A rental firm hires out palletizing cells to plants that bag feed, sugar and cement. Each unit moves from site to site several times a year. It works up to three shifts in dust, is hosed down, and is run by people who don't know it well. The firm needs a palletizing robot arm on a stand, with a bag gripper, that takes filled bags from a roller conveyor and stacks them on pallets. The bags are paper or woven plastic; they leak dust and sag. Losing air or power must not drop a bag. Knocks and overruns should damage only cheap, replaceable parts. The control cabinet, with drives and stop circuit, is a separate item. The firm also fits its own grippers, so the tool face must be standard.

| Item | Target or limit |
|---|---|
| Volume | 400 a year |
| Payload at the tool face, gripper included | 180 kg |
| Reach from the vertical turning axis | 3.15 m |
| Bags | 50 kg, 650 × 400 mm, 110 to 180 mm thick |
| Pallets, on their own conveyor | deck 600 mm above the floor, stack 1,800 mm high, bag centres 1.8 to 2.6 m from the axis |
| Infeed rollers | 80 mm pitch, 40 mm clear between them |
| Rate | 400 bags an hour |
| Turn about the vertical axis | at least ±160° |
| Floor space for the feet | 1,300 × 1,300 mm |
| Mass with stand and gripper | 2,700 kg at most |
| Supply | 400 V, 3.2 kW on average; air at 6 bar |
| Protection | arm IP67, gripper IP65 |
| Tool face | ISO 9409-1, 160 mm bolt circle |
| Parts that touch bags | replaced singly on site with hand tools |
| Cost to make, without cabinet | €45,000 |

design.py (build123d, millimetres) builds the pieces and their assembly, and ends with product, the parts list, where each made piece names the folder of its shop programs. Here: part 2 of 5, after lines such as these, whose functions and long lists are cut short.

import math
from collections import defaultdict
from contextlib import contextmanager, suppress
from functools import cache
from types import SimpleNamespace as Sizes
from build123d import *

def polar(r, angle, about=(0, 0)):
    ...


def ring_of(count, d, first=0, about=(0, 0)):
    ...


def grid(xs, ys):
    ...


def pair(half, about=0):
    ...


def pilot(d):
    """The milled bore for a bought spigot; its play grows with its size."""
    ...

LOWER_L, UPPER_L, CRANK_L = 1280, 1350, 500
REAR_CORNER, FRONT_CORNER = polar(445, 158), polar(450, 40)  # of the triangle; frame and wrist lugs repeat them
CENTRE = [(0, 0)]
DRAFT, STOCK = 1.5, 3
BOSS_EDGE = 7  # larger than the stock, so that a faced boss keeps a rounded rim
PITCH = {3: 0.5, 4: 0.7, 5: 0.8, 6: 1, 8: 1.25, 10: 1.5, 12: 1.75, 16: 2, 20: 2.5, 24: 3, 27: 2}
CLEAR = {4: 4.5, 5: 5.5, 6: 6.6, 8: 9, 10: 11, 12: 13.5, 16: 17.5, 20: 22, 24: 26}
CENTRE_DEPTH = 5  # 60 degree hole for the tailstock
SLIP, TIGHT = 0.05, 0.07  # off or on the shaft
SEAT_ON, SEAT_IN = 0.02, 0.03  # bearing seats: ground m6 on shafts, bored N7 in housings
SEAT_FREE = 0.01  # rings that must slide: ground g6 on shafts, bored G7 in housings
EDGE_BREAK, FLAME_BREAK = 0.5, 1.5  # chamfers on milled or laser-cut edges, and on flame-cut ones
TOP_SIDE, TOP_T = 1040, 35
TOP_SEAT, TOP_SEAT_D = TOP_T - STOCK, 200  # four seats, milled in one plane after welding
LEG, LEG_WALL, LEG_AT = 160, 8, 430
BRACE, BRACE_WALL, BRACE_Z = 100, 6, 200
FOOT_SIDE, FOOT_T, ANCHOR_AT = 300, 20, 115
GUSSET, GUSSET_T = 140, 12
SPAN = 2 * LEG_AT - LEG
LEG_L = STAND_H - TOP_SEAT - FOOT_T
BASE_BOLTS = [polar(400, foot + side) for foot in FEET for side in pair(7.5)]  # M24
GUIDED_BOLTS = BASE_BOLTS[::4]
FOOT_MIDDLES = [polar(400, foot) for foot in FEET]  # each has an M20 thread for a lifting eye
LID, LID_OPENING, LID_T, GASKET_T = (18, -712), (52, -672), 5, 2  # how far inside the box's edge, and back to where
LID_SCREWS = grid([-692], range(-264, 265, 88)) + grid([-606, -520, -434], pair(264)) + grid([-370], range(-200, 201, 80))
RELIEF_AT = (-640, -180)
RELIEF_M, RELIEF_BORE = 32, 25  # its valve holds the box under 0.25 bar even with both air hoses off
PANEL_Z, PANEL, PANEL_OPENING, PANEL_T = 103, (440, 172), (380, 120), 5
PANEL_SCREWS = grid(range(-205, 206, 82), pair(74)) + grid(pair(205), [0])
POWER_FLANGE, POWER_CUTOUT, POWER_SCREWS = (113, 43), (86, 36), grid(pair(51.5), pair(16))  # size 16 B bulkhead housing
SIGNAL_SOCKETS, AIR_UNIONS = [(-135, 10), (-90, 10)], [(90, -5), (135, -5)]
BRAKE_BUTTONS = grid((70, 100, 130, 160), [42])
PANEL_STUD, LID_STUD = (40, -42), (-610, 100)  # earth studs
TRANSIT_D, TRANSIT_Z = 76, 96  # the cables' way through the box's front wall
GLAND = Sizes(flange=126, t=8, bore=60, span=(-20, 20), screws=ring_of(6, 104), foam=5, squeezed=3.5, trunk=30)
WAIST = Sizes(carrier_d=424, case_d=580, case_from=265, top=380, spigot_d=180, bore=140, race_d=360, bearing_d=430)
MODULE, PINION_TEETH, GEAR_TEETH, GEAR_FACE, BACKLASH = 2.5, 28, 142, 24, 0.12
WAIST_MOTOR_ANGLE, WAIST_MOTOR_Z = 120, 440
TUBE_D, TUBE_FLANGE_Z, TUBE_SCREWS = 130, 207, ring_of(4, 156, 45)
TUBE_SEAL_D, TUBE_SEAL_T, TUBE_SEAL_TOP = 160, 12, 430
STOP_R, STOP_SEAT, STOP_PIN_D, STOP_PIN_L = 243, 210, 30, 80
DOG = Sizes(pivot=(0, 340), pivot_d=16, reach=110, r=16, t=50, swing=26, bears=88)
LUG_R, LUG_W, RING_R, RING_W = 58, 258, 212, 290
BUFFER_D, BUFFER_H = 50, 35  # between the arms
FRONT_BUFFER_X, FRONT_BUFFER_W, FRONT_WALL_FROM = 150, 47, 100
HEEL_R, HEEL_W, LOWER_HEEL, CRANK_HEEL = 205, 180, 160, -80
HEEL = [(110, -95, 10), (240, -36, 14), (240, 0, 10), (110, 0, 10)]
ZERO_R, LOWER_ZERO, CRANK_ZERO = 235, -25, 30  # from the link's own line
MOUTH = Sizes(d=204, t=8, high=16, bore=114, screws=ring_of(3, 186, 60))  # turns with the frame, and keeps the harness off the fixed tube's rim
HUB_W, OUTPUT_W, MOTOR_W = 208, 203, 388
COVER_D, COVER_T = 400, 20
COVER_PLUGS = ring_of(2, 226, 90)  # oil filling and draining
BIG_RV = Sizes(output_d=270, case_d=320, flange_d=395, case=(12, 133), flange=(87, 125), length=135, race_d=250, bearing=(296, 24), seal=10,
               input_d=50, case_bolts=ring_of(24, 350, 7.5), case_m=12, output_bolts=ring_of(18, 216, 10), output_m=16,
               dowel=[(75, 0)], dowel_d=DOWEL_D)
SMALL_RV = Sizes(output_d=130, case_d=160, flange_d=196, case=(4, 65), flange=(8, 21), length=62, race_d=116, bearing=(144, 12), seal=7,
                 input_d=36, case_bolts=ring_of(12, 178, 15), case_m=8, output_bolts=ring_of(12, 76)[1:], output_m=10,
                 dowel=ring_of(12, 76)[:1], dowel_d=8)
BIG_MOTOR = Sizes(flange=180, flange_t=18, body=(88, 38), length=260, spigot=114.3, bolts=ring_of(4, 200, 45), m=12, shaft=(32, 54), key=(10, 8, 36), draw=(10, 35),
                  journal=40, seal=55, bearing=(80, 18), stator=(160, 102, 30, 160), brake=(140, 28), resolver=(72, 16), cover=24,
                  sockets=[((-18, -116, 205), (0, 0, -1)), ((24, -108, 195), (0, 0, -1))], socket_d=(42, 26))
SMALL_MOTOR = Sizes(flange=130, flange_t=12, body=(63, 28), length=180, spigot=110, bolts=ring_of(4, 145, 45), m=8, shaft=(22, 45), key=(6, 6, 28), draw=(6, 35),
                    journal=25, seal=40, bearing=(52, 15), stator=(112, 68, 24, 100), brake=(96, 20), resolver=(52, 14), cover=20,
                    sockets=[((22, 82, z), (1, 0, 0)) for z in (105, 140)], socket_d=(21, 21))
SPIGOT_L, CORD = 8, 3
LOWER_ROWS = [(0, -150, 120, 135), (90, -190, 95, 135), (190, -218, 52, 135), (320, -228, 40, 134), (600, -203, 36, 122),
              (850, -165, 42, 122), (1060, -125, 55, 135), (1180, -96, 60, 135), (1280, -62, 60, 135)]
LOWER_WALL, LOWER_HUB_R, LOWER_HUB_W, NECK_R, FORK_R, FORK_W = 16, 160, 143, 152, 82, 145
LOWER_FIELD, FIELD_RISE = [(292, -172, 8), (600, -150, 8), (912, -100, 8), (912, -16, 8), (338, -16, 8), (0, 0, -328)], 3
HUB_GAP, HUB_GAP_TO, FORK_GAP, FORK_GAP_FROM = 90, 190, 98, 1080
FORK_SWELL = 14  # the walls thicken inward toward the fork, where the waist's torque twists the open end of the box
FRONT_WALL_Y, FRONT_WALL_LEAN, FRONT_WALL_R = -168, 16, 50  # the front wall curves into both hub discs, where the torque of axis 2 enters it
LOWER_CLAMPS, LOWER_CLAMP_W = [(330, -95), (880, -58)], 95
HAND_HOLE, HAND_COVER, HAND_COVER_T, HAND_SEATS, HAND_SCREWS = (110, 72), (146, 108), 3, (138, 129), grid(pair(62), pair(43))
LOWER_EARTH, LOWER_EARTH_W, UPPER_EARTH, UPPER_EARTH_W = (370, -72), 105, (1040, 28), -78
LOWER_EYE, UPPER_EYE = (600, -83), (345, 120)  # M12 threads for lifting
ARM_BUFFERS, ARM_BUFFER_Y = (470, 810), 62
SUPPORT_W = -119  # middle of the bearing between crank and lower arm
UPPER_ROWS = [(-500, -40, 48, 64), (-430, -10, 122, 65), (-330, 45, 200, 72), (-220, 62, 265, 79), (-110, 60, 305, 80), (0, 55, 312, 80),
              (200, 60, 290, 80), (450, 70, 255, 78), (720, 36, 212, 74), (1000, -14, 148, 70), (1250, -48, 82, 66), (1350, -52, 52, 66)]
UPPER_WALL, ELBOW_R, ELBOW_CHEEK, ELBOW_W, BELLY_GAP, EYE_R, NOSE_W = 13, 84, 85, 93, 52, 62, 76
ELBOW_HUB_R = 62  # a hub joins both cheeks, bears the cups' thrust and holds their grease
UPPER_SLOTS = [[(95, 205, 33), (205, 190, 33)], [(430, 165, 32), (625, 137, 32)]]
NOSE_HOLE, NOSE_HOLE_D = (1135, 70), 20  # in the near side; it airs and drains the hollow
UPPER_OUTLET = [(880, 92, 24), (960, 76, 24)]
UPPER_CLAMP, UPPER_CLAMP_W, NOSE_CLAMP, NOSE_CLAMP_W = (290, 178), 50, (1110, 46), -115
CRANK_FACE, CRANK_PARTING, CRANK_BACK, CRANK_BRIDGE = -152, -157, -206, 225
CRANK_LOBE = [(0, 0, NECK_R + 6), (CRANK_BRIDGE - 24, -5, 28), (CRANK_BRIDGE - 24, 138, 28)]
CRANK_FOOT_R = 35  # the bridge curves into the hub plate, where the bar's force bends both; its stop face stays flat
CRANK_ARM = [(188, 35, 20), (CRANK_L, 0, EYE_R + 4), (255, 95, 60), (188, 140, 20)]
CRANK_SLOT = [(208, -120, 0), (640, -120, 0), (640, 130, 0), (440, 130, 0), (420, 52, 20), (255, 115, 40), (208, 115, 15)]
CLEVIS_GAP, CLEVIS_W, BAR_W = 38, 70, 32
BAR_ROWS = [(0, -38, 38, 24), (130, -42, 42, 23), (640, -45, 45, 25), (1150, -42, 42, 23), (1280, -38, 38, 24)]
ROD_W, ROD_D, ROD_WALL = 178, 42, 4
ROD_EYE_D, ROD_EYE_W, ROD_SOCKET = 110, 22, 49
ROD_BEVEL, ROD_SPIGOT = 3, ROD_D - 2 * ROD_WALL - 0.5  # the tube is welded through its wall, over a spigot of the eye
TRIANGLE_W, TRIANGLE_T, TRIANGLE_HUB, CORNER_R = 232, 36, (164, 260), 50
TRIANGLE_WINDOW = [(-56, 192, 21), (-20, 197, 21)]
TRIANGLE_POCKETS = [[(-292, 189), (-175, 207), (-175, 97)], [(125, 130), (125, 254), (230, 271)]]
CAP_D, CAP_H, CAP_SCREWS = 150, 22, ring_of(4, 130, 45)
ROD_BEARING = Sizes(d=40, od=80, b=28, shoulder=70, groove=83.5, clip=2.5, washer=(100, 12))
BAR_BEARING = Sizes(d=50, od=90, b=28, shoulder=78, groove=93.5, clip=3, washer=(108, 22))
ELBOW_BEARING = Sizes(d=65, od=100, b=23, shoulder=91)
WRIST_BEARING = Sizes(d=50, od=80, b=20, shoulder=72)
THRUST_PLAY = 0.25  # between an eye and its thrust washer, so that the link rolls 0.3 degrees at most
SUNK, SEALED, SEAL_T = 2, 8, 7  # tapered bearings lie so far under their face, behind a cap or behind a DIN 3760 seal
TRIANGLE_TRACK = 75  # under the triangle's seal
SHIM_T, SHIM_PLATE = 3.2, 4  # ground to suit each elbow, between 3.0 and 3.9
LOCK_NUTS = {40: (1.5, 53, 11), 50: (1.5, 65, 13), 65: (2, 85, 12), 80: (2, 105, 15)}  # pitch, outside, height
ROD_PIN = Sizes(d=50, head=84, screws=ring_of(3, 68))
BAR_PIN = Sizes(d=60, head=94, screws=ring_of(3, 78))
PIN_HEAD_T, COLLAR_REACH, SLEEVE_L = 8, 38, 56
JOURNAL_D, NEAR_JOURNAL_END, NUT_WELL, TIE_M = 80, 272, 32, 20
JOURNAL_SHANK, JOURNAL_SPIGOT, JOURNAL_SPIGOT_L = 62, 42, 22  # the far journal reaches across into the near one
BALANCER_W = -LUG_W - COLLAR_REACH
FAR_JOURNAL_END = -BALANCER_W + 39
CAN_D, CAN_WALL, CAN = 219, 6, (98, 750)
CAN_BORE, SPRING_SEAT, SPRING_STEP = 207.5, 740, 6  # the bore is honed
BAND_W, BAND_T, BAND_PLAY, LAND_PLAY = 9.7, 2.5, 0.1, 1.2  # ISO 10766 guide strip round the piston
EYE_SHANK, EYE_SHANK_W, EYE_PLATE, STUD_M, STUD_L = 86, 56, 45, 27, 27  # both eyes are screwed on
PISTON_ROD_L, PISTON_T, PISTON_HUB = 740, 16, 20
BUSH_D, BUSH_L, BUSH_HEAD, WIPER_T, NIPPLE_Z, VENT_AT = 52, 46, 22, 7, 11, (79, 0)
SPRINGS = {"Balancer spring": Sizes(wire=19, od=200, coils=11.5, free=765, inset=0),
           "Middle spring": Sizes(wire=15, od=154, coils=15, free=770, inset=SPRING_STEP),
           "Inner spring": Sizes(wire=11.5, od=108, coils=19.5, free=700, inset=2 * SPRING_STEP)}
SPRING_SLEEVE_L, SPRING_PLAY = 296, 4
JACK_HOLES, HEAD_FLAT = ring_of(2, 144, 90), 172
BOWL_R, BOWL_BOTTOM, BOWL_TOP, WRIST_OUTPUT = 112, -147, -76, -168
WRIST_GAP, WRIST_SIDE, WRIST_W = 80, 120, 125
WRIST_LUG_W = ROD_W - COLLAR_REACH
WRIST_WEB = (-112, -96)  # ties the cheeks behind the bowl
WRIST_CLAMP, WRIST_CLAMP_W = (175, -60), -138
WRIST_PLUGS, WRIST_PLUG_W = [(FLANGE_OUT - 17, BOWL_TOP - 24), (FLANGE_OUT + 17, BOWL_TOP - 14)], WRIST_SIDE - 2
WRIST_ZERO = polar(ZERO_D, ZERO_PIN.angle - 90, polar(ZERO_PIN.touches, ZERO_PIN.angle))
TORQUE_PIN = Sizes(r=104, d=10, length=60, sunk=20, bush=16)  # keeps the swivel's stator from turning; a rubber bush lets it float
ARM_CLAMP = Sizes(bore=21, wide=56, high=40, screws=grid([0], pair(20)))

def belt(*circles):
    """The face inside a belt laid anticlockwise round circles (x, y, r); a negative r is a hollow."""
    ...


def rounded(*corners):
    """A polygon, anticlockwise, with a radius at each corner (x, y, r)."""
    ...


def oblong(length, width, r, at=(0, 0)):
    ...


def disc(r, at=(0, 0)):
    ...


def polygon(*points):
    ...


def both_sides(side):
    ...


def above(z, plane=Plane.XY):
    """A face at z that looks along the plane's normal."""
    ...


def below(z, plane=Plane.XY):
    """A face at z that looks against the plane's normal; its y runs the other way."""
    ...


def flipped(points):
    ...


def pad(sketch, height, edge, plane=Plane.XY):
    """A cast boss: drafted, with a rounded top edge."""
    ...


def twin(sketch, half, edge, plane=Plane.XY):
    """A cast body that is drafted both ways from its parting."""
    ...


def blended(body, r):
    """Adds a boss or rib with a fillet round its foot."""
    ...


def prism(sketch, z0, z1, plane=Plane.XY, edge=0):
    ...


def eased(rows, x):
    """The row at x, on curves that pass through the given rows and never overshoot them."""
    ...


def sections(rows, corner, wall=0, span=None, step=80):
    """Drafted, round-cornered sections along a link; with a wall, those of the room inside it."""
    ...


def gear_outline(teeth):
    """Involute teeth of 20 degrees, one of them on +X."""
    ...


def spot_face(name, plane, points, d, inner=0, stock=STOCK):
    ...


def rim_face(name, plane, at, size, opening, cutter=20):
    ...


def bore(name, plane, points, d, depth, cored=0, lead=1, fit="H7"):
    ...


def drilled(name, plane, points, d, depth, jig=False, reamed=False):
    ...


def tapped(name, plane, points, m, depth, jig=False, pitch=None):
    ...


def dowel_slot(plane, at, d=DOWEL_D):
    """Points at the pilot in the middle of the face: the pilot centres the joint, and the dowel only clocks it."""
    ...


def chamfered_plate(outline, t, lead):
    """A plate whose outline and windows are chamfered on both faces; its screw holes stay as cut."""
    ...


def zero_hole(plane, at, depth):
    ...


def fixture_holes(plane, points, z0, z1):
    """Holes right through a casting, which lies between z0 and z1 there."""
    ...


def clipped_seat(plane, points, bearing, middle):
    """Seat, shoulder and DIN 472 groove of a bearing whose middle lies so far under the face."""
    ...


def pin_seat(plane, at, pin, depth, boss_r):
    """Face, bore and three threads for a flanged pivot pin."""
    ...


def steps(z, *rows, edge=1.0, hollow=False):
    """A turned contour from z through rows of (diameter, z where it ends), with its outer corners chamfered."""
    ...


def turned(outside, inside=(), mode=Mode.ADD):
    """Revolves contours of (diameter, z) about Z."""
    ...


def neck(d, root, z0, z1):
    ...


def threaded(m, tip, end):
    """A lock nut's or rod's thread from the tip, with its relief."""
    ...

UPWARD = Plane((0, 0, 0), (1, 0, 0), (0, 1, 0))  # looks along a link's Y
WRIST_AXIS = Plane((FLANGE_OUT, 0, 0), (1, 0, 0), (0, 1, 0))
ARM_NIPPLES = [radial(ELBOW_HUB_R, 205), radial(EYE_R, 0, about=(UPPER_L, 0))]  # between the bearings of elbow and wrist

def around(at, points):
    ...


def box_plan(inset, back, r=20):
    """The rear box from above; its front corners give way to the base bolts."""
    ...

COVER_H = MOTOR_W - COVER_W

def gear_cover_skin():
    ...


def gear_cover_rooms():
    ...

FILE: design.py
def make_gear_cover():
    with BuildPart() as cover:
        add(gear_cover_skin())
        add(gear_cover_rooms(), mode=Mode.SUBTRACT)
        fixture_holes(Plane.XY, COVER_PLUGS, 29, COVER_H + STOCK)
        fixture_holes(Plane.XY, ring_of(4, 376), -STOCK - 1, COVER_T + STOCK)
        joint, motor = below(0), above(COVER_H)
        spot_face("joint face", joint, CENTRE, COVER_D + 4, inner=BIG_RV.case_d - 12)
        bore("reducer pilot", joint, CENTRE, pilot(BIG_RV.case_d), 9, cored=BIG_RV.case_d - 10)
        spot_face("bolt seats", above(COVER_T), BIG_RV.case_bolts, 24)
        drilled("reducer bolts", joint, BIG_RV.case_bolts, CLEAR[12], COVER_T + STOCK + 1)
        spot_face("motor face", motor, CENTRE, 304, inner=BIG_MOTOR.spigot - 12)
        bore("motor pilot", motor, CENTRE, pilot(BIG_MOTOR.spigot), COVER_H - 29, cored=BIG_MOTOR.spigot - 8)
        tapped("motor screws", motor, BIG_MOTOR.bolts, 12, 20)
        tapped("oil plugs", motor, COVER_PLUGS, 16, 33, pitch=1.5)
    return cover.part


@cache
def lower_arm_skin():
    with BuildPart() as skin:
        loft(sections(LOWER_ROWS, 32))
        blended(twin(disc(LOWER_HUB_R), LOWER_HUB_W - 2, 5), 10)
        blended(pad(disc(NECK_R), HUB_W + STOCK - 100, 4, above(100)), 8)
        raised = [(x, y0, y1, half + FIELD_RISE) for x, y0, y1, half in LOWER_ROWS]
        add(loft(sections(raised, 32), mode=Mode.PRIVATE) & pad(belt(*LOWER_FIELD), 50, 2, above(100)))  # the field on the near side
        add(Rot(0, 0, LOWER_HEEL) * pad(rounded(*HEEL), OUTPUT_W, 3))
        add(pad(disc(70), LOWER_HUB_W + STOCK - 100, 2, below(-100)))
        for at, w in zip(flipped(LOWER_CLAMPS), HAND_SEATS):
            add(pad(oblong(HAND_COVER[0] + 6, HAND_COVER[1] + 6, 15, at), 14 + STOCK, 2, far(w - 14)))
        blended(twin(disc(FORK_R, (LOWER_L, 0)), FORK_W + STOCK, 10), 10)
        for x in ARM_BUFFERS:
            add(Solid.make_cone(BUFFER_D / 2 + 10, BUFFER_D / 2 + 1, ARM_BUFFER_Y - 28, Plane((x, 28, 0), z_dir=(0, 1, 0))))
    return skin.part


@cache
def lower_arm_rooms():
    with BuildPart() as room:
        swollen = [(x, y0 + FORK_SWELL, y1 - FORK_SWELL, half - FORK_SWELL) for x, y0, y1, half in LOWER_ROWS[-3:]]
        loft(sections(LOWER_ROWS[:-3] + swollen, 18, LOWER_WALL, (HUB_GAP_TO - 50, FORK_GAP_FROM + 60)))
        add([pad(oblong(36, 62, 8, at), 40, 2, below(LOWER_CLAMP_W + 40)) for at in flipped(LOWER_CLAMPS)], mode=Mode.SUBTRACT)
        add(pad(disc(13, *flipped([LOWER_EARTH])), 30, 2, below(LOWER_EARTH_W + 30)), mode=Mode.SUBTRACT)
        add([prism(oblong(*HAND_HOLE, 20, at), -w - 10, 0) for at, w in zip(LOWER_CLAMPS, HAND_SEATS)])
        gap = prism(oblong(500, 2 * HUB_GAP, 30, (HUB_GAP_TO - 250, 0)), -260, 200, UPWARD)
        inside = Plane((FRONT_WALL_FROM, FRONT_WALL_Y, 0), (*polar(1, -FRONT_WALL_LEAN), 0), (*polar(1, -FRONT_WALL_LEAN - 90), 0))
        front_wall = both_sides([(110, HUB_GAP + 30, 10), (-70, HUB_GAP + 30, 10), (-70, HUB_GAP, 10), (0, HUB_GAP, FRONT_WALL_R)])
        add(gap.cut(prism(front_wall, 0, 100, inside, edge=8)))
        add(prism(oblong(340, 2 * FORK_GAP, 30, (FORK_GAP_FROM + 170, 0)), -160, 120, UPWARD))
        add(pad(disc(112), 160, 12))
        add(prism(disc(BAR_BEARING.od / 2 - STOCK), -LOWER_HUB_W - 10, 0))
        add(prism(disc(JOURNAL_D / 2 - STOCK, (LOWER_L, 0)), *pair(FORK_W + 10)))
    return [room.part]


def output_seat(side):
    """Face, pilot, threads and dowel slot for a shoulder reducer's output."""
    spot_face("hub face", side(HUB_W), CENTRE, 2 * NECK_R + 4)
    bore("output pilot", side(HUB_W), CENTRE, pilot(BIG_RV.output_d), HUB_W - OUTPUT_W)
    tapped("output bolts", side(OUTPUT_W), BIG_RV.output_bolts, 16, 29)
    dowel_slot(side(OUTPUT_W), *BIG_RV.dowel)


def far(w):
    return below(-w)


def make_lower_arm():
    with BuildPart() as arm:
        add(lower_arm_skin())
        add(lower_arm_rooms(), mode=Mode.SUBTRACT)
        for w in pair(118):
            fixture_holes(Plane.XY, [(470, -90), (1010, -45)], *pair(22, w))
        output_seat(above)
        elbow = [(LOWER_L, 0)]
        for side in (above, far):
            spot_face("fork boss", side(FORK_W), elbow, 2 * FORK_R, inner=JOURNAL_D - 12)
        bore("journal bores", above(FORK_W), elbow, JOURNAL_D, 2 * FORK_W + 0.5, cored=JOURNAL_D - 2 * STOCK)
        bore("journal lead-in", far(FORK_W), elbow, JOURNAL_D, 2, cored=JOURNAL_D, fit=False)
        spot_face("support boss", far(LOWER_HUB_W), CENTRE, 144, inner=BAR_BEARING.shoulder - 6)
        bore("floating seat", far(LOWER_HUB_W), CENTRE, BAR_BEARING.od + 2 * SEAT_FREE, LOWER_HUB_W - HUB_GAP + 1, cored=BAR_BEARING.od - 2 * STOCK, fit="G7")
        for at, w in zip(flipped(LOWER_CLAMPS), HAND_SEATS):
            rim_face("cover face", far(w), at, (HAND_COVER[0] + 10, HAND_COVER[1] + 10), (HAND_HOLE[0] + 10, HAND_HOLE[1] + 10))
            tapped("cover screws", far(w), around(at, HAND_SCREWS), 6, 12)
            tapped("clamp screws", below(LOWER_CLAMP_W), around(at, ARM_CLAMP.screws), 6, 14, jig=True)
        tapped("earth screw", below(LOWER_EARTH_W), flipped([LOWER_EARTH]), 6, 12, jig=True)
        tapped("lifting eye", far(side_at(LOWER_ROWS, LOWER_EYE)), flipped([LOWER_EYE]), 12, LOWER_WALL + 5, jig=True)
        zero_hole(above(side_at(LOWER_ROWS, polar(ZERO_R, LOWER_ZERO))), polar(ZERO_R, LOWER_ZERO), LOWER_WALL + 2)
        tapped("buffer studs", above(ARM_BUFFER_Y, UPWARD), grid(ARM_BUFFERS, [0]), 10, 22, jig=True)
    return arm.part


def side_at(rows, at):
    """How far from the middle a drill starts on an arm's side."""
    return round(eased(rows, at[0])[3]) + 1


@cache
def crank_skin():
    with BuildPart() as skin:
        bridge = pad(belt(*CRANK_ARM), CLEVIS_W - 2 - CRANK_PARTING, 8, above(CRANK_PARTING))
        add(prism(disc(2 * CRANK_L), CRANK_PARTING, CRANK_FACE))
        blended(bridge, CRANK_FOOT_R)
        add(pad(belt(*CRANK_LOBE[:2], CRANK_ARM[-1]), 2 * CRANK_FOOT_R, 3, above(CRANK_PARTING)), mode=Mode.INTERSECT)
        add(bridge)
        add(pad(belt(*CRANK_ARM), 5, 3, above(CRANK_PARTING)).mirror(above(CRANK_PARTING)))
        heel = Rot(0, 0, CRANK_HEEL) * rounded(*((x, -y, r) for x, y, r in reversed(HEEL)))
        for plate in (belt(*CRANK_LOBE), heel):
            add(pad(plate, CRANK_FACE - CRANK_PARTING, 3, above(CRANK_PARTING)))
            add(pad(plate, CRANK_PARTING - CRANK_BACK, 5, above(CRANK_PARTING)).mirror(above(CRANK_PARTING)))
        add(pad(disc(NECK_R), HUB_W + STOCK + CRANK_PARTING, 4, below(CRANK_PARTING)))
        add(pad(disc(EYE_R - 11, (CRANK_L, 0)), 20, 2, above(CLEVIS_W + STOCK - 20)))
    return skin.part


@cache
def crank_rooms():
    with BuildPart() as room:
        add(prism(oblong(420, 124, 20, (CRANK_BRIDGE + 216, CLEVIS_W + 60)), -120, 200, UPWARD))  # the arm steps in from the hub
        add(pad(disc(EYE_R - 11, (CRANK_L, 0)), 20, 2, far(CLEVIS_W + STOCK - 20)), mode=Mode.SUBTRACT)
        add(prism(rounded(*CRANK_SLOT), *pair(CLEVIS_GAP)))
        add(prism(disc(BAR_PIN.d / 2 - STOCK, (CRANK_L, 0)), *pair(CLEVIS_W + 10)))
    return [room.part, prism(disc(BAR_PIN.d / 2 - STOCK), -HUB_W - 10, CRANK_PARTING + 10)]


def clevis(at, half, boss_r):
    """Both lugs of a fork, bored in line for a flanged pin and its sleeve."""
    pin_seat(above(half), at, BAR_PIN, 2 * half + STOCK + 0.5, boss_r)
    spot_face("sleeve boss", far(half), flipped([at]), 2 * boss_r + 4, inner=BAR_PIN.d - 12)
    bore("sleeve lead-in", far(half), flipped([at]), BAR_PIN.d, 2, cored=BAR_PIN.d, fit=False)


def make_crank():
    with BuildPart() as crank:
        add(crank_skin())
        add(crank_rooms(), mode=Mode.SUBTRACT)
        fixture_holes(Plane.XY, [(55, -165), (60, -205), (100, 142)], CRANK_BACK - 1, CRANK_FACE)
        for w in pair(54):
            fixture_holes(Plane.XY, [(380, 20)], *pair(18, w))
        output_seat(far)
        bore("journal head", far(OUTPUT_W), CENTRE, BAR_PIN.d + 14, 6, cored=BAR_PIN.d - 2 * STOCK, lead=0, fit=False)
        bore("journal seat", far(OUTPUT_W - 6), CENTRE, BAR_PIN.d, OUTPUT_W - 5 + CRANK_FACE, cored=BAR_PIN.d - 2 * STOCK)
        clevis((CRANK_L, 0), CLEVIS_W, EYE_R - 11)
        zero_hole(below(CRANK_BACK), polar(ZERO_R, -CRANK_ZERO), 16)
    return crank.part


BAR_ENDS = [(0, 0), (LOWER_L, 0)]


@cache
def parallel_bar_skin():
    with BuildPart() as skin:
        loft(sections(BAR_ROWS, 9, step=160))
        for end in BAR_ENDS:
            blended(twin(disc(EYE_R, end), BAR_W + STOCK, 6), 8)
        flute = pad(belt((150, 0, 22), (LOWER_L - 150, 0, 22)), 20, 8, below(30))
        add([flute, flute.mirror(Plane.XY)], mode=Mode.SUBTRACT)
    return skin.part


@cache
def parallel_bar_rooms():
    return [prism(disc(BAR_BEARING.shoulder / 2, end), *pair(BAR_W + 10)) for end in BAR_ENDS]


def make_parallel_bar():
    with BuildPart() as bar:
        add(parallel_bar_skin())
        add(parallel_bar_rooms(), mode=Mode.SUBTRACT)
        fixture_holes(Plane.XY, grid(pair(480, LOWER_L / 2), [0]), -12, 10)
        for side in (above, far):
            spot_face("eyes", side(BAR_W), BAR_ENDS, 2 * EYE_R + 4, inner=BAR_BEARING.shoulder - 6)
        clipped_seat(above(BAR_W), BAR_ENDS, BAR_BEARING, BAR_W)
    return bar.part


@cache
def upper_arm_skin():
    with BuildPart() as skin:
        loft(sections(UPPER_ROWS, 26, step=70))
        blended(twin(belt((0, 0, ELBOW_R), (118, 112, 22), (-118, 112, 22)), ELBOW_CHEEK, 4), 10)
        add(twin(disc(ELBOW_R - 14), ELBOW_W + STOCK, 2))
        blended(twin(disc(EYE_R, (-CRANK_L, 0)), CLEVIS_W + STOCK, 6), 8)
        blended(twin(disc(EYE_R, (UPPER_L, 0)), NOSE_W + STOCK, 6), 8)
        blended(pad(oblong(38, 64, 8, *flipped([NOSE_CLAMP])), -NOSE_CLAMP_W - 60, 2, far(60)), 8)
        add(pad(disc(12, *flipped([UPPER_EARTH])), -UPPER_EARTH_W - 62, 2, far(62)))
    return skin.part


@cache
def upper_arm_rooms():
    with BuildPart() as room:
        loft(sections(UPPER_ROWS, 14, UPPER_WALL, (-CRANK_L + 135, UPPER_L - 70), step=70))
        add(pad(oblong(36, 62, 8, *flipped([UPPER_CLAMP])), 30, 2, below(UPPER_CLAMP_W + 30)), mode=Mode.SUBTRACT)
        add(prism(oblong(310, 2 * BELLY_GAP, 14), -120, 140, UPWARD))  # the cables pass round the hub
        foot, end = ELBOW_HUB_R + 5, BELLY_GAP + 0.2
        revolve(Plane.XZ * rounded((0, -end - 1, 0), (foot, -end - 1, 0), (foot, -end, 0), (ELBOW_HUB_R, -end, 4.5), (ELBOW_HUB_R, end, 4.5),
                                   (foot, end, 0), (foot, end + 1, 0), (0, end + 1, 0)), Axis.Z, mode=Mode.SUBTRACT)
        add([prism(belt(*slot), *pair(ELBOW_W + 10)) for slot in UPPER_SLOTS])
        add(prism(belt(*UPPER_OUTLET), -ELBOW_W, 0))
        add(prism(disc(ELBOW_BEARING.shoulder / 2), *pair(ELBOW_W + 10)))
    with BuildPart() as tail:
        add(prism(oblong(230, 2 * CLEVIS_GAP, 12, (-CRANK_L, 0)), -100, 220, UPWARD))
        add(prism(disc(BAR_PIN.d / 2 - STOCK, (-CRANK_L, 0)), *pair(CLEVIS_W + 10)))
    return [room.part, tail.part, prism(disc(WRIST_BEARING.shoulder / 2, (UPPER_L, 0)), *pair(NOSE_W + 10))]


def taper_seat(plane, at, bearing, boss_r, sunk=SEALED):
    spot_face("bearing boss", plane, [at], 2 * boss_r + 4, inner=bearing.shoulder - 6)
    bore("bearing seat", plane, [at], bearing.od - SEAT_IN, bearing.b + sunk, cored=bearing.shoulder, fit="N7")


def grease_way(face):
    drilled("grease way", face, CENTRE, 3, 28, jig=True)
    tapped("grease nipple", face, CENTRE, 6, 8, jig=True)


def make_upper_arm():
    with BuildPart() as arm:
        add(upper_arm_skin())
        add(upper_arm_rooms(), mode=Mode.SUBTRACT)
        for w in pair(65):
            fixture_holes(Plane.XY, [(-240, 160), (1200, 25)], *pair(17, w))
        for side in (above, far):
            taper_seat(side(ELBOW_W), (0, 0), ELBOW_BEARING, ELBOW_R - 14)
            taper_seat(side(NOSE_W), (UPPER_L, 0), WRIST_BEARING, EYE_R)
        drilled("air hole", above(side_at(UPPER_ROWS, NOSE_HOLE)), [NOSE_HOLE], NOSE_HOLE_D, UPPER_WALL + 4, jig=True)
        for face in ARM_NIPPLES:
            grease_way(face)
        clevis((-CRANK_L, 0), CLEVIS_W, EYE_R)
        screws = flipped(around(UPPER_CLAMP, ARM_CLAMP.screws))
        drilled("way in for the clamp screws", far(side_at(UPPER_ROWS, UPPER_CLAMP)), screws, 14, UPPER_WALL + 3)
        tapped("clamp screws", below(UPPER_CLAMP_W), screws, 6, 14, jig=True)
        tapped("earth screw", below(UPPER_EARTH_W), flipped([UPPER_EARTH]), 6, 12, jig=True)
        tapped("lifting eye", far(side_at(UPPER_ROWS, UPPER_EYE)), flipped([UPPER_EYE]), 12, UPPER_WALL + 5, jig=True)
        tapped("outer clamp screws", below(NOSE_CLAMP_W), flipped(around(NOSE_CLAMP, ARM_CLAMP.screws)), 6, 14)
    return arm.part


@cache
def triangle_skin():
    with BuildPart() as skin:
        middle = above(TRIANGLE_W)
        add(twin(belt((0, 0, ELBOW_R + 4), (*FRONT_CORNER, CORNER_R - 6), (*REAR_CORNER, CORNER_R - 6)), TRIANGLE_T / 2, 8, middle))
        field = pad(rounded((-330, -196, 12), (262, -290, 12), (0, 62, 50)), 20, 6, below(TRIANGLE_W + 30))
        add([field, field.mirror(middle)], mode=Mode.SUBTRACT)
        add([pad(rounded(*((x, y, 12) for x, y in flipped(pocket))), 15, 3, below(TRIANGLE_W + 20)) for pocket in TRIANGLE_POCKETS], mode=Mode.SUBTRACT)
        add(pad(disc(ELBOW_R - 5), TRIANGLE_HUB[1] + STOCK - TRIANGLE_W, BOSS_EDGE, middle))
        add(pad(disc(ELBOW_R - 5), TRIANGLE_W - TRIANGLE_HUB[0] + STOCK, 6, below(TRIANGLE_W)))
        for corner in (FRONT_CORNER, REAR_CORNER):
            add(pad(disc(CORNER_R, corner), LUG_W + STOCK - TRIANGLE_W, BOSS_EDGE, middle))
            add(pad(disc(CORNER_R, *flipped([corner])), TRIANGLE_T / 2 + 6, 4, below(TRIANGLE_W)))
    return skin.part


@cache
def triangle_rooms():
    through = (TRIANGLE_HUB[0] - 10, TRIANGLE_HUB[1] + 10)
    return [prism(disc(ELBOW_BEARING.shoulder / 2), *through), prism(belt(*TRIANGLE_WINDOW), *through),
            *(prism(disc(ROD_PIN.d / 2 - STOCK, corner), *through) for corner in (FRONT_CORNER, REAR_CORNER))]


def make_triangle():
    with BuildPart() as triangle:
        add(triangle_skin())
        add(triangle_rooms(), mode=Mode.SUBTRACT)
        fixture_holes(Plane.XY, [(-220, 170), (170, 230)], *pair(11, TRIANGLE_W))
        for face, sunk in ((below(TRIANGLE_HUB[0]), SEALED), (above(TRIANGLE_HUB[1]), SUNK)):
            taper_seat(face, (0, 0), ELBOW_BEARING, ELBOW_R - 5, sunk)
        tapped("cap screws", above(TRIANGLE_HUB[1]), CAP_SCREWS, 6, 14)
        for corner in (FRONT_CORNER, REAR_CORNER):
            pin_seat(above(LUG_W), corner, ROD_PIN, 51, CORNER_R)
    return triangle.part


@cache
def wrist_housing_skin():
    with BuildPart() as skin:
        add(prism(disc(BOWL_R), BOWL_BOTTOM - STOCK, BOWL_TOP + STOCK, WRIST_AXIS, edge=5))
        add(prism(belt((*WRIST_ZERO, 12), (0.85 * WRIST_ZERO[0], 0.85 * WRIST_ZERO[1], 17)), BOWL_BOTTOM + 4, WRIST_WEB[1] - 4, WRIST_AXIS, edge=3))
        add(prism(oblong(80, WRIST_SIDE + WRIST_GAP, 0, (-102, 0)), *WRIST_WEB, WRIST_AXIS))
        half, middle = (WRIST_SIDE - WRIST_GAP) / 2, (WRIST_SIDE + WRIST_GAP) / 2
        keel = [(0, 0, EYE_R), (165, BOWL_BOTTOM + 32, 30)]
        add(twin(belt(*keel, (315, BOWL_BOTTOM + 22, 20), (*FRONT_CORNER, CORNER_R - 6), (95, 75, -45)), half, 9, above(middle)))
        add(twin(belt(*keel, (300, BOWL_BOTTOM + 22, 20), (290, -70, 30)), half, 9, above(-middle)))
        add(pad(rounded((165, 70, 14), (335, -235, 10), (310, 70, 14)), 20, 6, below(WRIST_SIDE + 8)), mode=Mode.SUBTRACT)
        for side in (above, far):
            add(pad(disc(EYE_R - 11), WRIST_W + STOCK - middle, BOSS_EDGE, side(middle)))
        add(pad(disc(CORNER_R, FRONT_CORNER), WRIST_LUG_W + STOCK - middle, BOSS_EDGE, above(middle)))
        add(pad(disc(CORNER_R, *flipped([FRONT_CORNER])), half + 1, 4, below(middle)))
        blended(pad(oblong(38, 64, 8, *flipped([WRIST_CLAMP])), -WRIST_CLAMP_W - middle, 2, far(middle)), 8)
    return skin.part


@cache
def wrist_housing_rooms():
    with BuildPart() as bowl:
        add(prism(disc(SMALL_RV.case_d / 2 - STOCK), BOWL_BOTTOM - 10, BOWL_TOP - 24 - STOCK, WRIST_AXIS, edge=3))
        add(prism(disc(SMALL_MOTOR.spigot / 2 - STOCK), BOWL_BOTTOM, BOWL_TOP + 10, WRIST_AXIS))
    return [bowl.part, prism(disc(BAR_PIN.d / 2 - STOCK), *pair(WRIST_W + 10)), prism(disc(ROD_PIN.d / 2 - STOCK, FRONT_CORNER), 0, WRIST_LUG_W + 10)]


def make_wrist_housing():
    with BuildPart() as housing:
        add(wrist_housing_skin())
        add(wrist_housing_rooms(), mode=Mode.SUBTRACT)
        for w in pair(100):
            fixture_holes(Plane.XY, [(85, -20), (135, -85)], *pair(21, w))
        fixture_holes(WRIST_AXIS, grid([-128], (-60, -20, 20, 60)) + grid([-104], pair(66)), *WRIST_WEB)
        clevis((0, 0), WRIST_W, EYE_R - 11)
        pin_seat(above(WRIST_LUG_W), FRONT_CORNER, ROD_PIN, 62, CORNER_R)
        tapped("clamp screws", below(WRIST_CLAMP_W), flipped(around(WRIST_CLAMP, ARM_CLAMP.screws)), 6, 14)
        under, motor = below(BOWL_BOTTOM, WRIST_AXIS), above(BOWL_TOP, WRIST_AXIS)
        spot_face("reducer face", under, CENTRE, 2 * BOWL_R + 4, inner=SMALL_RV.case_d - 12)
        bore("reducer pilot", under, CENTRE, pilot(SMALL_RV.case_d), BOWL_TOP - 24 - BOWL_BOTTOM, cored=SMALL_MOTOR.spigot - 2 * STOCK)
        tapped("reducer bolts", under, SMALL_RV.case_bolts, 8, 20)
        drilled("torque pin", under, [(0, -TORQUE_PIN.r)], TORQUE_PIN.d, TORQUE_PIN.sunk + 1, reamed=True)
        zero_hole(above(WRIST_WEB[1], WRIST_AXIS), WRIST_ZERO, WRIST_WEB[1] - BOWL_BOTTOM)
        rim_face("motor face", motor, (0, 0), (SMALL_MOTOR.flange + 2,) * 2, (76, 76), cutter=10)
        bore("motor pilot", motor, CENTRE, pilot(SMALL_MOTOR.spigot), 28, cored=SMALL_MOTOR.spigot - 2 * STOCK)
        tapped("motor screws", motor, SMALL_MOTOR.bolts, 8, 16)
        ports = far(WRIST_PLUG_W), flipped(WRIST_PLUGS)
        spot_face("oil plug seats", *ports, 28, stock=WRIST_SIDE - WRIST_PLUG_W)
        tapped("oil plugs", *ports, 16, 15, pitch=1.5)
        drilled("oil ways", *ports, 8, 70, jig=True)
    return housing.part


# ================================================================ stand
def box_section(side, wall):
    return oblong(side, side, 2 * wall).cut(oblong(side - 2 * wall, side - 2 * wall, wall))


def make_stand_leg():
    with BuildPart() as leg:
        extrude(box_section(LEG, LEG_WALL), LEG_L)
        drilled("vent", above(LEG / 2, Plane.YZ), [(0, 80)], 6, LEG_WALL + 2, jig=True)
    return leg.part


def make_stand_beam():
    with BuildPart() as beam:
        extrude(box_section(LEG, LEG_WALL), SPAN)
        drilled("vent", above(LEG / 2, Plane.YZ), [(0, SPAN / 2)], 6, LEG_WALL + 2, jig=True)
    return beam.part


def make_stand_brace():
    with BuildPart() as brace:
        extrude(box_section(BRACE, BRACE_WALL), SPAN)
        drilled("vent", above(BRACE / 2, Plane.YZ), [(0, SPAN / 2)], 6, BRACE_WALL + 2, jig=True)
    return brace.part


def make_stand_foot():
    with BuildPart() as foot:
        with BuildSketch():
            RectangleRounded(FOOT_SIDE, FOOT_SIDE, 15)
            with GridLocations(2 * ANCHOR_AT, 2 * ANCHOR_AT, 2, 2):
                Circle(CLEAR[20] / 2, mode=Mode.SUBTRACT)
        extrude(amount=FOOT_T)
    return foot.part


def make_stand_gusset():
    with BuildPart() as gusset:
        extrude(polygon((15, 0), (GUSSET, 0), (GUSSET, 15), (15, GUSSET), (0, GUSSET), (0, 15)), GUSSET_T)
    return gusset.part


def stand_top_outline():
    return oblong(TOP_SIDE, TOP_SIDE, 15)

def make_stand_top():
    with BuildPart() as top:
        chamfered_plate(stand_top_outline(), TOP_T, FLAME_BREAK)
        fixture_holes(Plane.XY, ring_of(4, 500), 0, TOP_T)
        spot_face("seats", above(TOP_SEAT), FOOT_MIDDLES, TOP_SEAT_D)
        bore("guide sleeve seats", above(TOP_SEAT), GUIDED_BOLTS, 35, 6)
        tapped("base bolts", above(TOP_SEAT), BASE_BOLTS, 24, TOP_SEAT + 6, jig=True)
    return top.part


def make_guide_sleeve():
    with BuildPart() as guide:
        turned(steps(0, (35 - 3 * SLIP, 19)), steps(0, (CLEAR[24], 19), edge=0.5, hollow=True))
    return guide.part


# ================================================================ covers of the base
def drilled_sheet(outline, t, screws, opening=None):
    with BuildPart() as sheet:
        with BuildSketch():
            add(outline)
            with Locations(screws):
                Circle(CLEAR[6] / 2, mode=Mode.SUBTRACT)
            if opening:
                add(opening, mode=Mode.SUBTRACT)
        extrude(amount=t)
    return sheet.part


def base_lid_outline():
    return box_plan(*LID).cut(*(disc(CLEAR[6] / 2, at) for at in [*LID_SCREWS, LID_STUD]))


def make_base_lid():
    with BuildPart() as lid:
        chamfered_plate(base_lid_outline(), LID_T, EDGE_BREAK)
        tapped("relief valve", above(LID_T), [RELIEF_AT], RELIEF_M, LID_T + 3, jig=True, pitch=1.5)
    return lid.part


def make_lid_gasket():
    return drilled_sheet(box_plan(*LID), GASKET_T, LID_SCREWS, box_plan(*LID_OPENING))


def make_panel_gasket():
    return drilled_sheet(oblong(*PANEL, 14), GASKET_T, PANEL_SCREWS, oblong(*PANEL_OPENING, 15))


def make_arm_cover():
    return drilled_sheet(oblong(*HAND_COVER, 12), HAND_COVER_T, HAND_SCREWS)


def make_gland_gasket():
    return drilled_sheet(disc(GLAND.flange / 2), GLAND.foam, GLAND.screws, disc(TRANSIT_D / 2))


def make_cable_gland():
    """The cup in which the harness is potted; its bore passes the plugs."""
    with BuildPart() as gland:
        (z0, z1), d = GLAND.span, TRANSIT_D - 4
        turned(steps(z0, (d, 0), (GLAND.flange, GLAND.t), (d, z1)), steps(z0, (GLAND.bore, z1), hollow=True))
        drilled("flange screws", above(GLAND.t), GLAND.screws, CLEAR[6], GLAND.t + 1, jig=True)
    return gland.part


def connector_panel_outline():
    return oblong(*PANEL, 14).cut(oblong(*POWER_CUTOUT, 3), *(disc(CLEAR[6] / 2, at) for at in [*PANEL_SCREWS, PANEL_STUD]))


def make_connector_panel():
    with BuildPart() as panel:
        chamfered_plate(connector_panel_outline(), PANEL_T, EDGE_BREAK)
        tapped("power socket", above(PANEL_T), POWER_SCREWS, 4, PANEL_T + 2, jig=True)
        tapped("sockets, unions and buttons", above(PANEL_T), SIGNAL_SOCKETS + AIR_UNIONS + BRAKE_BUTTONS, 16, PANEL_T + 3, jig=True, pitch=1.5)
    return panel.part


# ================================================================ waist
def make_cable_tube():
    with BuildPart() as tube:
        top = TUBE_SEAL_TOP + 6 - TUBE_FLANGE_Z
        turned(steps(-8, (WAIST.spigot_d - 6, 0), (WAIST.bore - SLIP, 20), (TUBE_D, top), edge=2), steps(-8, (TUBE_D - 12, top), edge=2, hollow=True))
        neck(WAIST.bore, WAIST.bore - 4.8, 8, 12)  # O-ring groove
        drilled("flange screws", below(-8), TUBE_SCREWS, CLEAR[6], 9, jig=True)
    return tube.part


def make_cable_guide():
    with BuildPart() as guide:
        d, z0, z1 = MOUTH.bore, MOUTH.t, MOUTH.high
        turned(steps(0, (MOUTH.d, z0), (TUBE_SEAL_D, z1)), [(TUBE_D + 4, 0), (TUBE_D + 4, z0), (d + 2, z0), (d, z0 + 1), (d, z0 + 2), (d + 5, z1 - 1), (d + 8, z1)])
        drilled("screws", above(z0), MOUTH.screws, CLEAR[6], z0 + 1, jig=True)
    return guide.part


def make_stop_pin():
    """Soft, so that it bends and takes the blow; it is then renewed."""
    with BuildPart() as pin:
        turned(steps(-STOP_PIN_L / 2, (STOP_PIN_D + SLIP, STOP_PIN_L / 2)))
    return pin.part


def stop_dog_outline():
    return belt((0, 0, DOG.r), (0, -DOG.reach, DOG.r))


def make_stop_dog():
    with BuildPart() as dog:
        extrude(stop_dog_outline(), DOG.t)
        drilled("pivot", above(DOG.t), CENTRE, DOG.pivot_d, DOG.t + 1, jig=True, reamed=True)
    return dog.part


PINION_L, PINION_WASHER_T = WAIST_MOTOR_Z - SPIGOT_L - WAIST.top, 5
KEYWAY_TO = BIG_MOTOR.shaft[0] / 2 + 3.3  # DIN 6885


def make_waist_pinion():
    """Runs at 14 m/s, so it comes with ground flanks from the reducer's maker, as the other input gears do."""
    with BuildPart() as pinion:
        tip = MODULE * (PINION_TEETH + 2)
        nose = [(38, PINION_L - 2), (38, PINION_L)]  # bears on the shaft's shoulder, clear of the motor's housing
        turned([(tip, 0), (tip, GEAR_FACE), (54, GEAR_FACE), (54, PINION_L - 3), (52, PINION_L - 2), *nose], steps(0, (BIG_MOTOR.shaft[0], PINION_L), edge=0.5, hollow=True))
        extrude(disc(tip).cut(gear_outline(PINION_TEETH)), GEAR_FACE, mode=Mode.SUBTRACT)
        extrude(oblong(KEYWAY_TO, BIG_MOTOR.key[0], 0, (KEYWAY_TO / 2, 0)), PINION_L, mode=Mode.SUBTRACT)
    return pinion.part


def make_pinion_washer():
    with BuildPart() as washer:
        extrude(disc(22).cut(disc(CLEAR[10] / 2)), PINION_WASHER_T)
    return washer.part


# ================================================================ pivots
def flanged_pin(pin, bearing, shoulder, nut, fit=SEAT_ON, shank=None):
    """Head on z = 0; the bearing stops at the shoulder, and its lock nut sits at the given depth."""
    with BuildPart() as shaft:
        tip = nut + LOCK_NUTS[bearing.d][2] + 1
        turned(steps(-tip, (bearing.d, 2.5 - nut), (bearing.d + fit, -shoulder), *(shank or [(pin.d - SLIP, 0)]), (pin.head, PIN_HEAD_T)))
        threaded(bearing.d, -tip, 1 - nut)
        add(Solid.make_cone(CENTRE_DEPTH * math.tan(math.radians(30)), 0, CENTRE_DEPTH, above(-tip)), mode=Mode.SUBTRACT)
        drilled("head screws", above(PIN_HEAD_T), pin.screws, CLEAR[6], PIN_HEAD_T + 1, jig=True)
    return shaft.part


EYE_NUT = ROD_BEARING.b / 2 + ROD_BEARING.washer[1]
ROD_PIN_NUT = LUG_W - ROD_W + EYE_NUT
BAR_PIN_NUT = CLEVIS_W + BAR_BEARING.b / 2 + SLEEVE_L + 1
WRIST_PIN_NUT, WRIST_CONES = 2 * WRIST_W + 2, NOSE_W - SEALED


def make_rod_pin():
    return flanged_pin(ROD_PIN, ROD_BEARING, LUG_W - ROD_W - ROD_BEARING.b / 2, ROD_PIN_NUT)


def make_bar_pin():
    return flanged_pin(BAR_PIN, BAR_BEARING, CLEVIS_W - BAR_BEARING.b / 2 - BAR_BEARING.washer[1], BAR_PIN_NUT)


def make_wrist_pin():
    """Tight in the near cheek, with a ground track for the seal."""
    shank = [(BAR_PIN.d - SEAT_FREE, NOSE_W + 2 - WRIST_W), (BAR_PIN.d + TIGHT, 0)]
    return flanged_pin(BAR_PIN, WRIST_BEARING, WRIST_W - WRIST_CONES, WRIST_PIN_NUT, -SEAT_FREE, shank)


def make_wrist_sleeve():
    """Tight in the far cheek, which closes its bore by 0.04, so that it grips the pin too."""
    with BuildPart() as bush:
        length = WRIST_PIN_NUT - WRIST_W - WRIST_CONES
        turned(steps(0, (BAR_PIN.d + TIGHT, length - SEALED - 2), (BAR_PIN.d - SEAT_FREE, length)), steps(0, (WRIST_BEARING.d, length), edge=0.5, hollow=True))
    return bush.part


def make_wrist_spacer():
    """Between the cones; its ends are ground to suit each pair, for 0.03 of preload."""
    with BuildPart() as spacer:
        half, d = WRIST_CONES - WRIST_BEARING.b, WRIST_BEARING.d
        turned(steps(-half, (d + 10, 8 - half), (WRIST_BEARING.shoulder - 4, half - 8), (d + 10, half)), steps(-half, (d + 0.5, half), hollow=True))
    return spacer.part


def thrust_washer(bearing, pin, eye_w):
    """Clamped against the inner ring; its rim keeps the link from rolling on its spherical bearings, and shields the seal."""
    with BuildPart() as washer:
        od, length = bearing.washer
        turned(steps(0, (pin.d, eye_w - bearing.b / 2 + THRUST_PLAY), (od, length), edge=0.5), steps(0, (bearing.d + 2 * SLIP, length), edge=0.5, hollow=True))
    return washer.part


def make_rod_thrust_washer():
    return thrust_washer(ROD_BEARING, ROD_PIN, ROD_EYE_W)


def make_bar_thrust_washer():
    return thrust_washer(BAR_BEARING, BAR_PIN, BAR_W)


def make_pin_sleeve():
    with BuildPart() as spacer:
        turned(steps(0, (BAR_PIN.d - SLIP, SLEEVE_L + 1), edge=0.5), steps(0, (BAR_BEARING.d + SEAT_ON + SLIP, SLEEVE_L + 1), edge=0.5, hollow=True))
    return spacer.part


def make_collar_pin():
    with BuildPart() as pin:
        shoulder, nut = COLLAR_REACH - ROD_BEARING.b / 2, COLLAR_REACH + EYE_NUT
        tip = nut + LOCK_NUTS[ROD_BEARING.d][2] + 1
        turned(steps(-42, (ROD_PIN.d + SEAT_ON, 0), (ROD_PIN.head, PIN_HEAD_T), (ROD_PIN.d, shoulder), (ROD_BEARING.d + SEAT_ON, nut - 2.5), (ROD_BEARING.d, tip)))
        threaded(ROD_BEARING.d, tip, nut - 1)
        drilled("collar screws", above(PIN_HEAD_T), ROD_PIN.screws, CLEAR[6], PIN_HEAD_T + 1, jig=True)
    return pin.part


def make_crank_journal():
    with BuildPart() as journal:
        shoulder, nut = pair(BAR_BEARING.b / 2, SUPPORT_W)
        tip = nut + LOCK_NUTS[BAR_BEARING.d][2] + 1
        turned(steps(0.2 - OUTPUT_W, (BAR_PIN.d + 12, 6 - OUTPUT_W), (BAR_PIN.d + TIGHT, shoulder), (BAR_BEARING.d + SEAT_ON, nut - 2.5), (BAR_BEARING.d, tip)))
        threaded(BAR_BEARING.d, tip, nut - 1)
    return journal.part


RING_NUT_END = FORK_W + LOCK_NUTS[JOURNAL_D][2] + 3
JOURNAL_FROM = ELBOW_W - SEALED - ELBOW_BEARING.b
JOURNAL_ROWS = ((ELBOW_BEARING.d + SEAT_ON, ELBOW_W - SEALED), (JOURNAL_D - SEAT_FREE, ELBOW_W + 2), (JOURNAL_D + SEAT_ON, FORK_W - 4), (JOURNAL_D, RING_NUT_END))


def make_triangle_journal():
    with BuildPart() as journal:
        end, nut = NEAR_JOURNAL_END, TRIANGLE_HUB[1] - SUNK
        turned(steps(JOURNAL_FROM, *JOURNAL_ROWS, (TRIANGLE_TRACK - SEAT_FREE, TRIANGLE_HUB[0] + SEALED), (ELBOW_BEARING.d - SEAT_FREE, nut - 3), (ELBOW_BEARING.d, end)),
               steps(JOURNAL_FROM, (JOURNAL_SPIGOT, JOURNAL_FROM + JOURNAL_SPIGOT_L + 1), (CLEAR[TIE_M], end - NUT_WELL), (46, end), edge=0.5, hollow=True))
        threaded(JOURNAL_D, RING_NUT_END, FORK_W - 2)
        threaded(ELBOW_BEARING.d, end, nut - 1)
    return journal.part


def make_balancer_journal():
    """Its shank butts on the shim; the through rod, fully tightened, makes one stiff axle of both journals."""
    with BuildPart() as journal:
        start, end = -JOURNAL_FROM - JOURNAL_SPIGOT_L, FAR_JOURNAL_END
        shoulder, nut = -BALANCER_W - ROD_BEARING.b / 2, EYE_NUT - BALANCER_W
        turned(steps(start, (JOURNAL_SPIGOT - SEAT_FREE, -JOURNAL_FROM + SHIM_T), (JOURNAL_SHANK, JOURNAL_FROM), *JOURNAL_ROWS,
                     (JOURNAL_D - 4, shoulder - 12), (ROD_PIN.d, shoulder), (ROD_BEARING.d + SEAT_ON, nut - 2.5), (ROD_BEARING.d, end)),
               steps(start, (CLEAR[TIE_M], end), edge=0.5, hollow=True))
        threaded(JOURNAL_D, RING_NUT_END, FORK_W - 2)
        threaded(ROD_BEARING.d, end, nut - 1)
    return journal.part


def make_elbow_shim():
    """Between the journals; ground to the measured width over both cones, for 0.04 of preload."""
    return make_washer(JOURNAL_SPIGOT + 0.4, JOURNAL_SHANK, SHIM_T)


TIE_ENDS = (-FAR_JOURNAL_END - 30, NEAR_JOURNAL_END - NUT_WELL + 32)


def make_elbow_cap():
    with BuildPart() as cap:
        turned(steps(0, (CAP_D, 6), (112, CAP_H), edge=2), [(92, 0), (90, 1), (90, 17), (0, 17), (0, CAP_H)])
        drilled("cap screws", above(6), CAP_SCREWS, CLEAR[6], 7, jig=True)
        tapped("grease nipple", above(CAP_H), CENTRE, 6, 7, jig=True)
    return cap.part


def make_cap_gasket():
    return drilled_sheet(disc(CAP_D / 2), GASKET_T, CAP_SCREWS, disc(ELBOW_BEARING.od / 2 + 2))


def make_rod_eye():
    with BuildPart() as eye:
        turned(steps(-ROD_EYE_W, (ROD_EYE_D, ROD_EYE_W), edge=0.5), steps(-ROD_EYE_W, (ROD_BEARING.shoulder, ROD_EYE_W), hollow=True))
        spot_face("flat for the rod", above(ROD_SOCKET, Plane.YZ), CENTRE, ROD_SPIGOT + 40, inner=ROD_SPIGOT, stock=ROD_EYE_D / 2 - ROD_SOCKET)
        clipped_seat(above(ROD_EYE_W), CENTRE, ROD_BEARING, ROD_EYE_W)
    return eye.part


def round_tube(d, wall, z0, z1):
    with BuildPart() as tube:
        with BuildSketch(above(z0)):
            Circle(d / 2)
            Circle(d / 2 - wall, mode=Mode.SUBTRACT)
        extrude(amount=z1 - z0)
    return tube.part


def bevelled_tube(length):
    with BuildPart() as tube:
        z0, z1, root, inside = ROD_SOCKET, length - ROD_SOCKET, ROD_D - 2 * ROD_BEVEL, ROD_D - 2 * ROD_WALL
        turned([(root, z0), (ROD_D, z0 + ROD_BEVEL), (ROD_D, z1 - ROD_BEVEL), (root, z1)], [(inside, z0), (inside, z1)])
    return tube.part


def make_lower_tie_rod():
    return bevelled_tube(LOWER_L)


def make_upper_tie_rod():
    return bevelled_tube(UPPER_L)


# ================================================================ balancer
CAN_SPIGOT, GUIDE_FACE = CAN_BORE - 0.5, CAN[1] + 8
SPRING_PILOTS = [(spring.od - 2 * spring.wire - SPRING_PLAY, spring.inset + SPRING_STEP) for spring in SPRINGS.values()]
GUIDE_FROM = SPRING_SEAT - len(SPRINGS) * SPRING_STEP
BUSH_SEAT = GUIDE_FROM + BUSH_L
NIPPLE_FACE = Plane((-ROD_PIN.head / 2, 0, NIPPLE_Z), z_dir=(-1, 0, 0))


def balancer_eye_outline():
    shank = [(EYE_SHANK + STOCK - 4, y, 4) for y in pair(EYE_SHANK_W / 2 - 4)]
    return above(-ROD_EYE_W) * belt((0, 0, ROD_EYE_D / 2), *shank).cut(disc(ROD_BEARING.shoulder / 2 - STOCK))


def make_balancer_eye():
    with BuildPart() as eye:
        extrude(balancer_eye_outline(), EYE_PLATE, dir=(0, 0, 1))
        side, end = above(ROD_EYE_W), above(EYE_SHANK, Plane.YZ)
        spot_face("side", side, [(22, 0)], 164, stock=EYE_PLATE - 2 * ROD_EYE_W)
        bore("shoulder", side, CENTRE, ROD_BEARING.shoulder, EYE_PLATE, cored=ROD_BEARING.shoulder - 2 * STOCK, lead=0, fit=False)
        clipped_seat(side, CENTRE, ROD_BEARING, ROD_EYE_W)
        spot_face("end of the shank", end, CENTRE, 78)
        tapped("stud", end, CENTRE, STUD_M, STUD_L + 3, jig=True)
    return eye.part


def make_balancer_can():
    return round_tube(CAN_D, (CAN_D - CAN_BORE) / 2, *CAN)


def make_balancer_head():
    with BuildPart() as head:
        tip = EYE_SHANK - STUD_L
        turned([(STUD_M - 3, tip), (STUD_M, tip + 1.5), (STUD_M, EYE_SHANK), (HEAD_FLAT, EYE_SHANK), (CAN_D - 6, EYE_SHANK + 3), (CAN_D, EYE_SHANK + 6), (CAN_D, CAN[0]),
                (CAN_SPIGOT, CAN[0]), (CAN_SPIGOT, CAN[0] + 7), (CAN_SPIGOT - 2, CAN[0] + 8)])
        threaded(STUD_M, tip, EYE_SHANK - 2 * PITCH[STUD_M])
        tapped("jack screws", below(EYE_SHANK), JACK_HOLES, 16, 23, jig=True, pitch=1.5)
    return head.part


def make_balancer_guide():
    with BuildPart() as guide:
        pilots = [(SPRING_PILOTS[-1][0], SPRING_SEAT - SPRING_STEP), (SPRING_PILOTS[0][0], SPRING_SEAT)]
        turned(steps(GUIDE_FROM, *pilots, (CAN_SPIGOT, CAN[1]), (CAN_D, GUIDE_FACE), (ROD_PIN.head, BUSH_SEAT)),
               steps(GUIDE_FROM, (BUSH_D, BUSH_SEAT), hollow=True))
        tapped("bush screws", above(BUSH_SEAT), ROD_PIN.screws, 6, 16, jig=True)
        drilled("vent", above(GUIDE_FACE), [VENT_AT], 6, GUIDE_FACE - GUIDE_FROM, jig=True)
        tapped("breather", above(GUIDE_FACE), [VENT_AT], 8, 10, jig=True)
    return guide.part


def make_guide_bush():
    """Goes in from outside, so that it can be renewed; its head holds a store of grease and the wiper."""
    with BuildPart() as bush:
        turned(steps(-BUSH_L, (BUSH_D - SLIP, 0), (ROD_PIN.head, BUSH_HEAD)),
               steps(-BUSH_L, (ROD_D + 0.15, NIPPLE_Z - 4), (ROD_D + 4, BUSH_HEAD - WIPER_T), (ROD_D + 10, BUSH_HEAD), edge=0.5, hollow=True))
        drilled("head screws", above(BUSH_HEAD), ROD_PIN.screws, CLEAR[6], BUSH_HEAD + 1, jig=True)
        drilled("grease way", NIPPLE_FACE, CENTRE, 3, 21, jig=True)
        tapped("grease nipple", NIPPLE_FACE, CENTRE, 6, 8, jig=True)
    return bush.part


def make_piston_rod():
    with BuildPart() as rod:
        turned(steps(0, (ROD_D, PISTON_ROD_L), (STUD_M, PISTON_ROD_L + STUD_L), edge=1.5))
        threaded(STUD_M, PISTON_ROD_L + STUD_L, PISTON_ROD_L + 2 * PITCH[STUD_M])
        tapped("piston screw", below(0), CENTRE, 20, 42, jig=True)
    return rod.part


def make_balancer_piston():
    with BuildPart() as piston:
        top = PISTON_HUB + 6
        turned(steps(-PISTON_T, (CAN_BORE - LAND_PLAY, 0), *SPRING_PILOTS[:-1], (SPRING_PILOTS[-1][0], top)),
               steps(-PISTON_T, (33, PISTON_HUB - PISTON_T), (CLEAR[20], PISTON_HUB), (ROD_D + 0.2, top), edge=0.5, hollow=True))
        neck(CAN_BORE, CAN_BORE - BAND_PLAY - 2 * BAND_T, *pair(BAND_W / 2 + 0.1, -PISTON_T / 2))  # guide strip's groove
        drilled("air ways", above(top), ring_of(4, 66), 10, PISTON_T + top + 1, jig=True)
    return piston.part
